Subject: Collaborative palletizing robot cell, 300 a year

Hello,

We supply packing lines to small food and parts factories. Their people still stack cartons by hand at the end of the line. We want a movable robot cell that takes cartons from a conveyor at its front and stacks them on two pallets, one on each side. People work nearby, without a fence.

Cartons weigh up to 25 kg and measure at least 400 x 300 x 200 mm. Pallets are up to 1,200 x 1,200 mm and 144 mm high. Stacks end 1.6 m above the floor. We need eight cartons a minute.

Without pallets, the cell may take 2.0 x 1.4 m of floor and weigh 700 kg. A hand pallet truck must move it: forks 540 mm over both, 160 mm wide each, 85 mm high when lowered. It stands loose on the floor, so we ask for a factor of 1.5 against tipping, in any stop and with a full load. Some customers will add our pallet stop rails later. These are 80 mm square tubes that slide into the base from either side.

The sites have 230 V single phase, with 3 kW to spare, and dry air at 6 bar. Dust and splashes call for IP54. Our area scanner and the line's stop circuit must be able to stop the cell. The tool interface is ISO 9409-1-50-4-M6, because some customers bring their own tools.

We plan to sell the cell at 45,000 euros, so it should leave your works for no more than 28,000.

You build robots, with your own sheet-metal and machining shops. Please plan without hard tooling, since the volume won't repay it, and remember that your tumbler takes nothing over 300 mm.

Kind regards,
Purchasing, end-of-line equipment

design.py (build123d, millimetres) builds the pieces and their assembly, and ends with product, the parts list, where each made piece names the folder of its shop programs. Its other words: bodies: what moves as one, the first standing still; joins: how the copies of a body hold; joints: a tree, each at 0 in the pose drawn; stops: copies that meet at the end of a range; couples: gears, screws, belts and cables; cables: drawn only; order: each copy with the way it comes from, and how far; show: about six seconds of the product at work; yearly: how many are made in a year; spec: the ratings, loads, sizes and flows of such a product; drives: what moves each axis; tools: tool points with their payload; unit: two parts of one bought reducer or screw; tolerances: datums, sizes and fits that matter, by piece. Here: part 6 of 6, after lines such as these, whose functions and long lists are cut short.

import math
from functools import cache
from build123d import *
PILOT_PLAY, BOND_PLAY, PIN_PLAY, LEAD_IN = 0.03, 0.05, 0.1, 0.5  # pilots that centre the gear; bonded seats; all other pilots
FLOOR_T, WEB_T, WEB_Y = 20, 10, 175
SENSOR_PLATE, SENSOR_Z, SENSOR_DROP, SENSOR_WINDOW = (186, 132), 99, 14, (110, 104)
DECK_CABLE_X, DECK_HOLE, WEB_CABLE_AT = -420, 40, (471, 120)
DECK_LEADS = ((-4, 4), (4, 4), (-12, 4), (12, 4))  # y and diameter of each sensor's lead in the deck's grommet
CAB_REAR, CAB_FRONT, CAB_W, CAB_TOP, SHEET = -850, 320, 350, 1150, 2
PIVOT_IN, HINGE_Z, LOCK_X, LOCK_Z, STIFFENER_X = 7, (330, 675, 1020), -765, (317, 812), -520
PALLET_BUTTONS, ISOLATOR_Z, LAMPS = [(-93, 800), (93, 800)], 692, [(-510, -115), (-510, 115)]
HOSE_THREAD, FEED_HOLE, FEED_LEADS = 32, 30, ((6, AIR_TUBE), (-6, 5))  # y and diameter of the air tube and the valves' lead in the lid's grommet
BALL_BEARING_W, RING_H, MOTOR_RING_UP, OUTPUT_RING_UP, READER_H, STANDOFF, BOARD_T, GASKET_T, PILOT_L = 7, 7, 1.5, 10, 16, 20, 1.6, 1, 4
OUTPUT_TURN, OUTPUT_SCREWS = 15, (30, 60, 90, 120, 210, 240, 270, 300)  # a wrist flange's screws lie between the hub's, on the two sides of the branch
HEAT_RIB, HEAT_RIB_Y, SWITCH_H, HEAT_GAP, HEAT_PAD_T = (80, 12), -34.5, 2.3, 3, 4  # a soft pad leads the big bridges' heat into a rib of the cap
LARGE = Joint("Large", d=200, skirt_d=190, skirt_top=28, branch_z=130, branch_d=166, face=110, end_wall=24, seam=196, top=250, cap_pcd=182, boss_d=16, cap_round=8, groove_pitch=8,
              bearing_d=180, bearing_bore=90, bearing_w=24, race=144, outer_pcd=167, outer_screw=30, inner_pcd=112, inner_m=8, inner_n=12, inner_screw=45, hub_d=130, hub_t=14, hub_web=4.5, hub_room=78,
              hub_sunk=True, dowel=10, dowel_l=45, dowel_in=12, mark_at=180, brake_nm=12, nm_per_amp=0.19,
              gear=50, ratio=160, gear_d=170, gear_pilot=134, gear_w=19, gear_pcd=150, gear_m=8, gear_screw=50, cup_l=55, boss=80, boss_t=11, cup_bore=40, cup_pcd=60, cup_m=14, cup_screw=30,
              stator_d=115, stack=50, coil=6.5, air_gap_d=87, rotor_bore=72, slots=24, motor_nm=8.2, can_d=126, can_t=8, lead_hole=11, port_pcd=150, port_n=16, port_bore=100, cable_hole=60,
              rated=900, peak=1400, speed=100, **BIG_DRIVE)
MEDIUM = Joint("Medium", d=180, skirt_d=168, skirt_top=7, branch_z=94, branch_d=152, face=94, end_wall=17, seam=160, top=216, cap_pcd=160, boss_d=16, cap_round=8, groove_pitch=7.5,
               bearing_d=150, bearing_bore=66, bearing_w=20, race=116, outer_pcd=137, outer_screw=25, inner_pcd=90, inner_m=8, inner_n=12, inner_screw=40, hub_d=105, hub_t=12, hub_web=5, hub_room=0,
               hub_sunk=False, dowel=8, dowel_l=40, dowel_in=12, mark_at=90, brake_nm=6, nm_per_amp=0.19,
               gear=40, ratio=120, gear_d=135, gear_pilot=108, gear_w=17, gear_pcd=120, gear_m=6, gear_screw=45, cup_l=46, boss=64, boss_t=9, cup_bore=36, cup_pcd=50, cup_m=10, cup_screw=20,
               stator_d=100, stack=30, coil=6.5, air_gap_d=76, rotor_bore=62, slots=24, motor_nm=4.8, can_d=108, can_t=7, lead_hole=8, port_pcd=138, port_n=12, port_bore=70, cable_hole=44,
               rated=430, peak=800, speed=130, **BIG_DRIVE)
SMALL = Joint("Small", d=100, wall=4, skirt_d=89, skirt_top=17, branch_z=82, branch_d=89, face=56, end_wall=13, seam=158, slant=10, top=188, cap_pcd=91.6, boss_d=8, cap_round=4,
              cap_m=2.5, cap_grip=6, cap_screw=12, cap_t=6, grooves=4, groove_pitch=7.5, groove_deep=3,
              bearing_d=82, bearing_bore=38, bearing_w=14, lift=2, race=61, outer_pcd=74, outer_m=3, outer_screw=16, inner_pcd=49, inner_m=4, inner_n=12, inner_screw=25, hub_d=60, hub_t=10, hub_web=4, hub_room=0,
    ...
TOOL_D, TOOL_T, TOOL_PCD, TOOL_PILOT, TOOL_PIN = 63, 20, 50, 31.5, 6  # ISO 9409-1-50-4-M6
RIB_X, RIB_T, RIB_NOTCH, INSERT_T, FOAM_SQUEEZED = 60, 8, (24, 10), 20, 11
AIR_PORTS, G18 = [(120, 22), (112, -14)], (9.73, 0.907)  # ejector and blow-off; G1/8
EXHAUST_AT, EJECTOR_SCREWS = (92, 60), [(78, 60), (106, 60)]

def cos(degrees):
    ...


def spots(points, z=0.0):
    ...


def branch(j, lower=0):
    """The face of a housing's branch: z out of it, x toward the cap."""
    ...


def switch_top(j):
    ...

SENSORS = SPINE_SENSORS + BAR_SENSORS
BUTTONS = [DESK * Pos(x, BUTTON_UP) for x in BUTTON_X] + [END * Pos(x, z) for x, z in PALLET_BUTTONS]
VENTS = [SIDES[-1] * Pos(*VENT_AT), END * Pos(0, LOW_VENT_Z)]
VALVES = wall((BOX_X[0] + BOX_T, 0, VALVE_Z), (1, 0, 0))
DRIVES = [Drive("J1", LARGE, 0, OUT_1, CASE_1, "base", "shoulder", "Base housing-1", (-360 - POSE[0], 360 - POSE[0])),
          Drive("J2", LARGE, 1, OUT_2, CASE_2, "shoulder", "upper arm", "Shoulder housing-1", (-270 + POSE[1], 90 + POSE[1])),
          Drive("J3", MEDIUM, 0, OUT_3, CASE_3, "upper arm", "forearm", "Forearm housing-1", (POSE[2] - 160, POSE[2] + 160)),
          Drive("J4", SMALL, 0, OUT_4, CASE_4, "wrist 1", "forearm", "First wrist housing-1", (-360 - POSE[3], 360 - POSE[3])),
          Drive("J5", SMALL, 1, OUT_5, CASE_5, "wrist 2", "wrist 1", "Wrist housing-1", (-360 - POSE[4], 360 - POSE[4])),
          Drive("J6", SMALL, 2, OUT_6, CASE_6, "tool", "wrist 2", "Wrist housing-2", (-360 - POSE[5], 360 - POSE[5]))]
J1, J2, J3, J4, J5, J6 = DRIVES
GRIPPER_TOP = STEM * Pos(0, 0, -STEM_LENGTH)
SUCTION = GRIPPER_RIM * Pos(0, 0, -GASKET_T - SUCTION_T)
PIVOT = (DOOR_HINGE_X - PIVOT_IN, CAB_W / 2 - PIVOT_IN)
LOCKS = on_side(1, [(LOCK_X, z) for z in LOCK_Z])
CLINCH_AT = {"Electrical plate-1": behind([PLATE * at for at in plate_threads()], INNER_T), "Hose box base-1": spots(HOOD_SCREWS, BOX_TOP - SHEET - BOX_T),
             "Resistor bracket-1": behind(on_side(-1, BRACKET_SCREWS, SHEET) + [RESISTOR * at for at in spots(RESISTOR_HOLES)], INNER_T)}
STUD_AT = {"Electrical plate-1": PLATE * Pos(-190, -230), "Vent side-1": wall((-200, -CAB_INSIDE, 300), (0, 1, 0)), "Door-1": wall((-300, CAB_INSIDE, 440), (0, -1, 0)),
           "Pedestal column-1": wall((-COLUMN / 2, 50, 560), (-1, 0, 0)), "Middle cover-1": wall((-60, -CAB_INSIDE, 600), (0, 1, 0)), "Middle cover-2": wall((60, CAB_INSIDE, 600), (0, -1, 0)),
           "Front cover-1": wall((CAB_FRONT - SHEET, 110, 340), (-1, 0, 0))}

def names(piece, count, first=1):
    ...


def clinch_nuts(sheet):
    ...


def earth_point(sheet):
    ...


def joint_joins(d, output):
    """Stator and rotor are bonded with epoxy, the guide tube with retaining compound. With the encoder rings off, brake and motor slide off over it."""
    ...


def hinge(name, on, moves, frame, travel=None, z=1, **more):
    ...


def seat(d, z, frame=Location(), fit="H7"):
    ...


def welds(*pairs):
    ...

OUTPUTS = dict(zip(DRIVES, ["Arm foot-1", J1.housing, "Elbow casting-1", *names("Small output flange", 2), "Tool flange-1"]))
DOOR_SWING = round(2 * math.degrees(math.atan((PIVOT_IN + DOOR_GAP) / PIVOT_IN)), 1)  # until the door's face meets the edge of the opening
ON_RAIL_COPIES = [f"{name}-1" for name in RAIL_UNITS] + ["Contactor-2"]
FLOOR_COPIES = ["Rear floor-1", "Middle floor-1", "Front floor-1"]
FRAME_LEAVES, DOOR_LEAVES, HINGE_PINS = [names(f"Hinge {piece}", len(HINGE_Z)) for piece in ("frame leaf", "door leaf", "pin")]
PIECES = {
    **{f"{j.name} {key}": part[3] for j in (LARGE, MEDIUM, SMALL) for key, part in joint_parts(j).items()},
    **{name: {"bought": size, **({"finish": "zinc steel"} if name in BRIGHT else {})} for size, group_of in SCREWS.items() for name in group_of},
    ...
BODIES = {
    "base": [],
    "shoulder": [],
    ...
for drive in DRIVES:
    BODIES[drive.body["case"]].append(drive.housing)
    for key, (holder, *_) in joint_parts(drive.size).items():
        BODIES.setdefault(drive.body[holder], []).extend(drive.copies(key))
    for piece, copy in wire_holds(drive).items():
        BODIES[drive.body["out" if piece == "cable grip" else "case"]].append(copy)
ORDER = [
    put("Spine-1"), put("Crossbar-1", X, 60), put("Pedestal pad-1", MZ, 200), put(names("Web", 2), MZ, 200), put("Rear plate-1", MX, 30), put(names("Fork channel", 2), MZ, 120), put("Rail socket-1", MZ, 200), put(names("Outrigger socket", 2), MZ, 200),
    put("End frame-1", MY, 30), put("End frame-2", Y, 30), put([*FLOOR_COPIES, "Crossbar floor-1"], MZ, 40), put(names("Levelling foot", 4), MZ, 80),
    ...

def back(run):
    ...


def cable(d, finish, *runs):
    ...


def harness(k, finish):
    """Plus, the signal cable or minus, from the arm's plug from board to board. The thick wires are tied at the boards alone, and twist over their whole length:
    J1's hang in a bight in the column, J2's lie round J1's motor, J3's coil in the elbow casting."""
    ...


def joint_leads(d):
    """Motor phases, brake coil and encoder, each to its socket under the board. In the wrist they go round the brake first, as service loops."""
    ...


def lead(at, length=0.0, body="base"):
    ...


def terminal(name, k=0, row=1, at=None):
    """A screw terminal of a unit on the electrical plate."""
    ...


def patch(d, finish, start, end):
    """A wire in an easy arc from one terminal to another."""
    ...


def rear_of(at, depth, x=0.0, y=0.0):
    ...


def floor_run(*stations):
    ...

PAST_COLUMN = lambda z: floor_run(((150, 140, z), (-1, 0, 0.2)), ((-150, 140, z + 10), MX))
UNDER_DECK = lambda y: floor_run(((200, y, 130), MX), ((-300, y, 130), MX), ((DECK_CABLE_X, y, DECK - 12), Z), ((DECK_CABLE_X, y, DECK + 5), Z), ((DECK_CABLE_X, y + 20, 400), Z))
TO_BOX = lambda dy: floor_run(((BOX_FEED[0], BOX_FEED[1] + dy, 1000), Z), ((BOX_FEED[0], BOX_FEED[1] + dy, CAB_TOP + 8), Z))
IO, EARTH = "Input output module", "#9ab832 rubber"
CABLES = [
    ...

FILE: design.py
    *[patch(3.5, "grey rubber", rear_of(at, 44, 7, 10), end) for at, end in zip(BUTTONS, (terminal(IO, 7), terminal("Safety relay", 2), terminal("Safety relay", 3)))],
    *[cable(3.5, "grey rubber", rear_of(at, 44, 7, 10), floor_run(((-720, 5 + 15 * k, 815), (1, 0, 0))), back(terminal(IO, 4 - k))) for k, at in enumerate(BUTTONS[3:])],
    *[patch(3.5, "grey rubber", rear_of(at, 16), terminal(IO, 1 + k)) for k, at in enumerate(spots(LAMPS, CAB_TOP))],
    patch(3, "black rubber", rear_of(VENTS[0], 56), terminal(IO, 0)),
    cable(5, "black rubber", terminal(IO, 0, -1), back(PAST_COLUMN(700)), TO_BOX(FEED_LEADS[1][0]), back(lead(VALVES * Pos(22, 10, 74)))),
    *[cable(4, "black rubber", rear_of(at * Pos(0, -SENSOR_DROP), 53),
            floor_run(*([((680, 330 * side, 100), (0, -side, 0)), ((540, 240 * side, 112), (-1, -0.4 * side, 0.1))] if k > 1 else []), ((WEB_CABLE_AT[0] + 12 * k - 20, (WEB_Y + 5) * side, WEB_CABLE_AT[1]), (0, -side, 0))),
            UNDER_DECK(DECK_LEADS[k][0]), back(terminal(IO, 2 + k, -1))) for k, (at, side) in enumerate(zip(SENSORS, (-1, 1, -1, 1)))],
    *harness(-1, "red rubber"), *harness(1, "black rubber"), *harness(0, "blue rubber"),
    *[wire for drive in DRIVES for wire in joint_leads(drive)],
]

product = {
    "name": "Collaborative palletizing robot cell",
    "yearly": 300,
    "pieces": PIECES,
    "bodies": BODIES,
    "joins": [
        *welds(("Spine-1", ["Crossbar-1", "Pedestal pad-1", "Rear plate-1", *names("Web", 2), *names("Fork channel", 2), *FLOOR_COPIES]),  # MAG fillet welds
               ("Crossbar-1", ["Rail socket-1", *names("Outrigger socket", 2), "Crossbar floor-1", *names("End frame", 2)]), ("Pedestal pad-1", names("Web", 2)),
               *[(f"Outrigger tube-{k}", [f"Outrigger end-{k}", f"Outrigger plate-{k}"]) for k in (1, 2)],
               ("Pedestal column-1", ["Pedestal sole-1", "Pedestal top-1", *names("Gusset", 4)]), ("Pedestal sole-1", names("Gusset", 4))),
        *welds(("Console-1", ["Vent side-1", "Door side-1"]), ("Front cover-1", "Front lid-1"), ("Vent side-1", names("Weld boss", 4)),  # TIG, ground flush; spot welds on the laps
               ("Rebate spacer-1", ["Door side-1", "Door rebate-1"]), ("Door side-1", FRAME_LEAVES), ("Door-1", ["Door stiffener-1", *DOOR_LEAVES]),
               ("Vent side-1", "Seam strip-1"), ("Door side-1", "Seam strip-2"), ("Front cover-1", names("Seam strip", 2, 3))),
        *welds(*[(sheet, earth_point(sheet)[0]) for sheet in STUD_AT]),  # stud welded, and masked for the coat
        *[[nut, sheet, "press"] for sheet in CLINCH_AT for nut in clinch_nuts(sheet)],  # the sheet flows into the nut's knurl and groove
        ["Shoulder flange-1", "Upper arm tube-1", "glue"], ["Elbow flange-1", "Upper arm tube-1", "glue"], ["Forearm flange-1", "Forearm tube-1", "glue"],  # structural epoxy
        *[[pin, casting, "press"] for pin, casting in zip(names("Flange dowel", 4), (J2.housing, OUTPUTS[J3], J3.housing, J4.housing))],
        *[[plug, "Rail socket-1", "press"] for plug in names("Socket plug", 2)],  # their soft ribs are drawn as one face, as fitted
        *[[pin, "Pedestal top-1", "press"] for pin in names("Foot dowel", 2)], ["Tool dowel-1", "Tool flange-1", "press"],
        ["Vent grille-1", "Vent side-1", "snap"], ["Vent grille-2", "Console-1", "snap"], ["Feed grommet-1", "Front lid-1", "snap"],
        ["Forearm socket-1", "Forearm plug-1", "snap"], ["Column grommet-1", "Pedestal column-1", "snap"], ["Deck grommet-1", "Spine-1", "snap"], *[[unit, "DIN rail-1", "snap"] for unit in ON_RAIL_COPIES],
        *[join for drive, output in OUTPUTS.items() for join in joint_joins(drive, output)],
        ["Foam pad-1", "Suction plate-1", "glue"], ["Door buffer-1", "Door rebate-1", "glue"], *[[insert, "Gripper body-1", "glue"] for insert in names("Chamber insert", 2)],
        *[[pin, leaf, "press"] for pin, leaf in zip(HINGE_PINS, DOOR_LEAVES)], ["Skirt seal-1", "Spine-1", "glue"],
        *[[pad, skin, "glue"] for k, skin in enumerate(("Vent side-1", "Door side-1", "Front cover-1", "Front cover-1", "Door side-1")) for pad in names("Seam end foam", 2, 2 * k + 1)],
        ["Door lip-1", "Door-1", "glue"], *[[foam, strip, "glue"] for foam, strip in zip(names("Seam foam", 4), names("Seam strip", 4))],
        *[[strap, f"{link} tube-1", "tie"] for link in ("Upper arm", "Forearm") for strap in names(f"{link} strap", 3)],  # closed by hook and loop
    ],
    "joints": [
        # The ranges are the bare arm's. In the cell the controller's limits keep it off the cabinet, and hold J1 and the wrist to little over half a turn each way for the hose
        *[hinge(d.name, d.body["out"], d.body["case"], d.frame["case"], d.travel) for d in DRIVES[:3]],
        *[hinge(d.name, d.body["case"], d.body["out"], d.frame["case"], d.travel) for d in DRIVES[3:]],
        *[hinge(d.body["rotor"], d.body["case"], d.body["rotor"], d.frame["case"]) for d in DRIVES],
        hinge("door", "base", "door", Pos(*PIVOT, HINGE_Z[0]), (0, DOOR_SWING), z=-1, after={"lower lock": 90, "upper lock": 90}),
        *[hinge(name, "door", name, at, (0, 90), z=turn, holds_by=[f"Lock cam-{k + 1}", "Door rebate-1"]) for k, (name, at, turn) in enumerate(zip(("lower lock", "upper lock"), LOCKS, (1, -1)))],
    ],
    "stops": [{"joint": "door", "at": 0, "between": ["Door-1", "Door buffer-1"]}, {"joint": "door", "at": DOOR_SWING, "between": ["Door-1", "Door side-1"]}],
    "couples": [{"follows": d.body["rotor"], "drive": d.name, "ratio": d.size.ratio * (1 if k < 3 else -1), "between": [d.copy("wave generator"), d.copy("flexspline")], "unit": True} for k, d in enumerate(DRIVES)],
    "drives": [{"joint": d.name, "by": [d.copy("motor stator"), d.copy("motor rotor")], "rated": d.size.rated, "peak": d.size.peak, "speed": d.size.speed, "brake": True} for d in DRIVES],
    "tools": [{"on": "Suction plate-1", "at": list((SUCTION * Pos(0, 0, -FOAM_SQUEEZED)).position), "payload_kg": 25}],  # the carton's top, under vacuum
    "cables": CABLES,

    "order": ORDER,
    "show": [
        {"move": {"J2": 14, "J3": -18, "J4": 32}, "seconds": 1},
        {"move": {"J2": -24, "J3": -22, "J4": -2}, "seconds": 1},
        {"move": {"J1": -95, "J2": -24, "J3": -40, "J4": 16, "J6": 96}, "seconds": 1.5},
        {"move": {"J1": -95, "J2": 22, "J3": -42, "J4": 64, "J6": 96}, "seconds": 1},
        {"move": {"J1": -60, "J2": -20, "J3": -20, "J4": 0, "J5": 25, "J6": 190}, "seconds": 1.2},
        {"move": {"J1": 0, "J2": 0, "J3": 0, "J4": 0, "J5": 0, "J6": -190}, "seconds": 1.8},
    ],
    "spec": {"grams": 635000, "volts": 230, "watts": 3000,
             "ip": 54,
             "mates": [["Tool flange-1", f"PCD {TOOL_PCD}"]],
             "flows": [{"of": "air", "bar": 6, "in": list((GRIPPER_TOP * Pos(*AIR_PORTS[0], 10)).position), "out": list((GRIPPER_TOP * Pos(EXHAUST_AT[0], EXHAUST_AT[1] + 15, 9)).position), "bore": 2}]},
    "tolerances": {
        **{name: {"general": "ISO 2768-mK", "features": [seat(j.bearing_d, j.lift + j.bearing_w / 2), seat(j.gear_pilot, j.seat - 2), seat(j.port_bore, -PILOT_L / 2, branch(j), "H9") if tube else
                                                         seat(j.output_d, -j.output_screw_in, branch(j), "H8") if j is SMALL else seat(j.hub_pilot, -PILOT_L / 2, branch(j), "H9")]}
           for name, j, tube in (("Base housing", LARGE, False), ("Shoulder housing", LARGE, True), ("Forearm housing", MEDIUM, True), ("First wrist housing", SMALL, True), ("Wrist housing", SMALL, False))},
        **{f"{j.name} output hub": {"general": "ISO 2768-fH", "features": [seat(j.bearing_bore - PILOT_PLAY, j.bearing_w / 2, fit="h7")]} for j in (LARGE, MEDIUM, SMALL)},
        "Small output flange": {"general": "ISO 2768-fH", "features": [seat(SMALL.output_d - SMALL.output_play, -SMALL.output_screw_in, Rot(0, 0, OUTPUT_TURN), "h7")]},
        **{f"{j.name} cap": {"general": "ISO 2768-mK", "datums": [[0, (j.d - j.wall) / 2, round(j.seam + GASKET_T / cos(j.slant), 3)]], "features": [{"at": [0, HEAT_RIB_Y, switch_top(j) + HEAT_GAP], "place": 0.1}]}
           for j in (LARGE, MEDIUM)},  # the heat rib, from the rim
        **{name: {"features": [seat(j.port_bore - PIN_PLAY, -PILOT_L / 2, fit="h9")]} for name, j in (("Shoulder flange", LARGE), ("Elbow flange", MEDIUM), ("Forearm flange", MEDIUM), ("Forearm plug", SMALL))},
    },
}
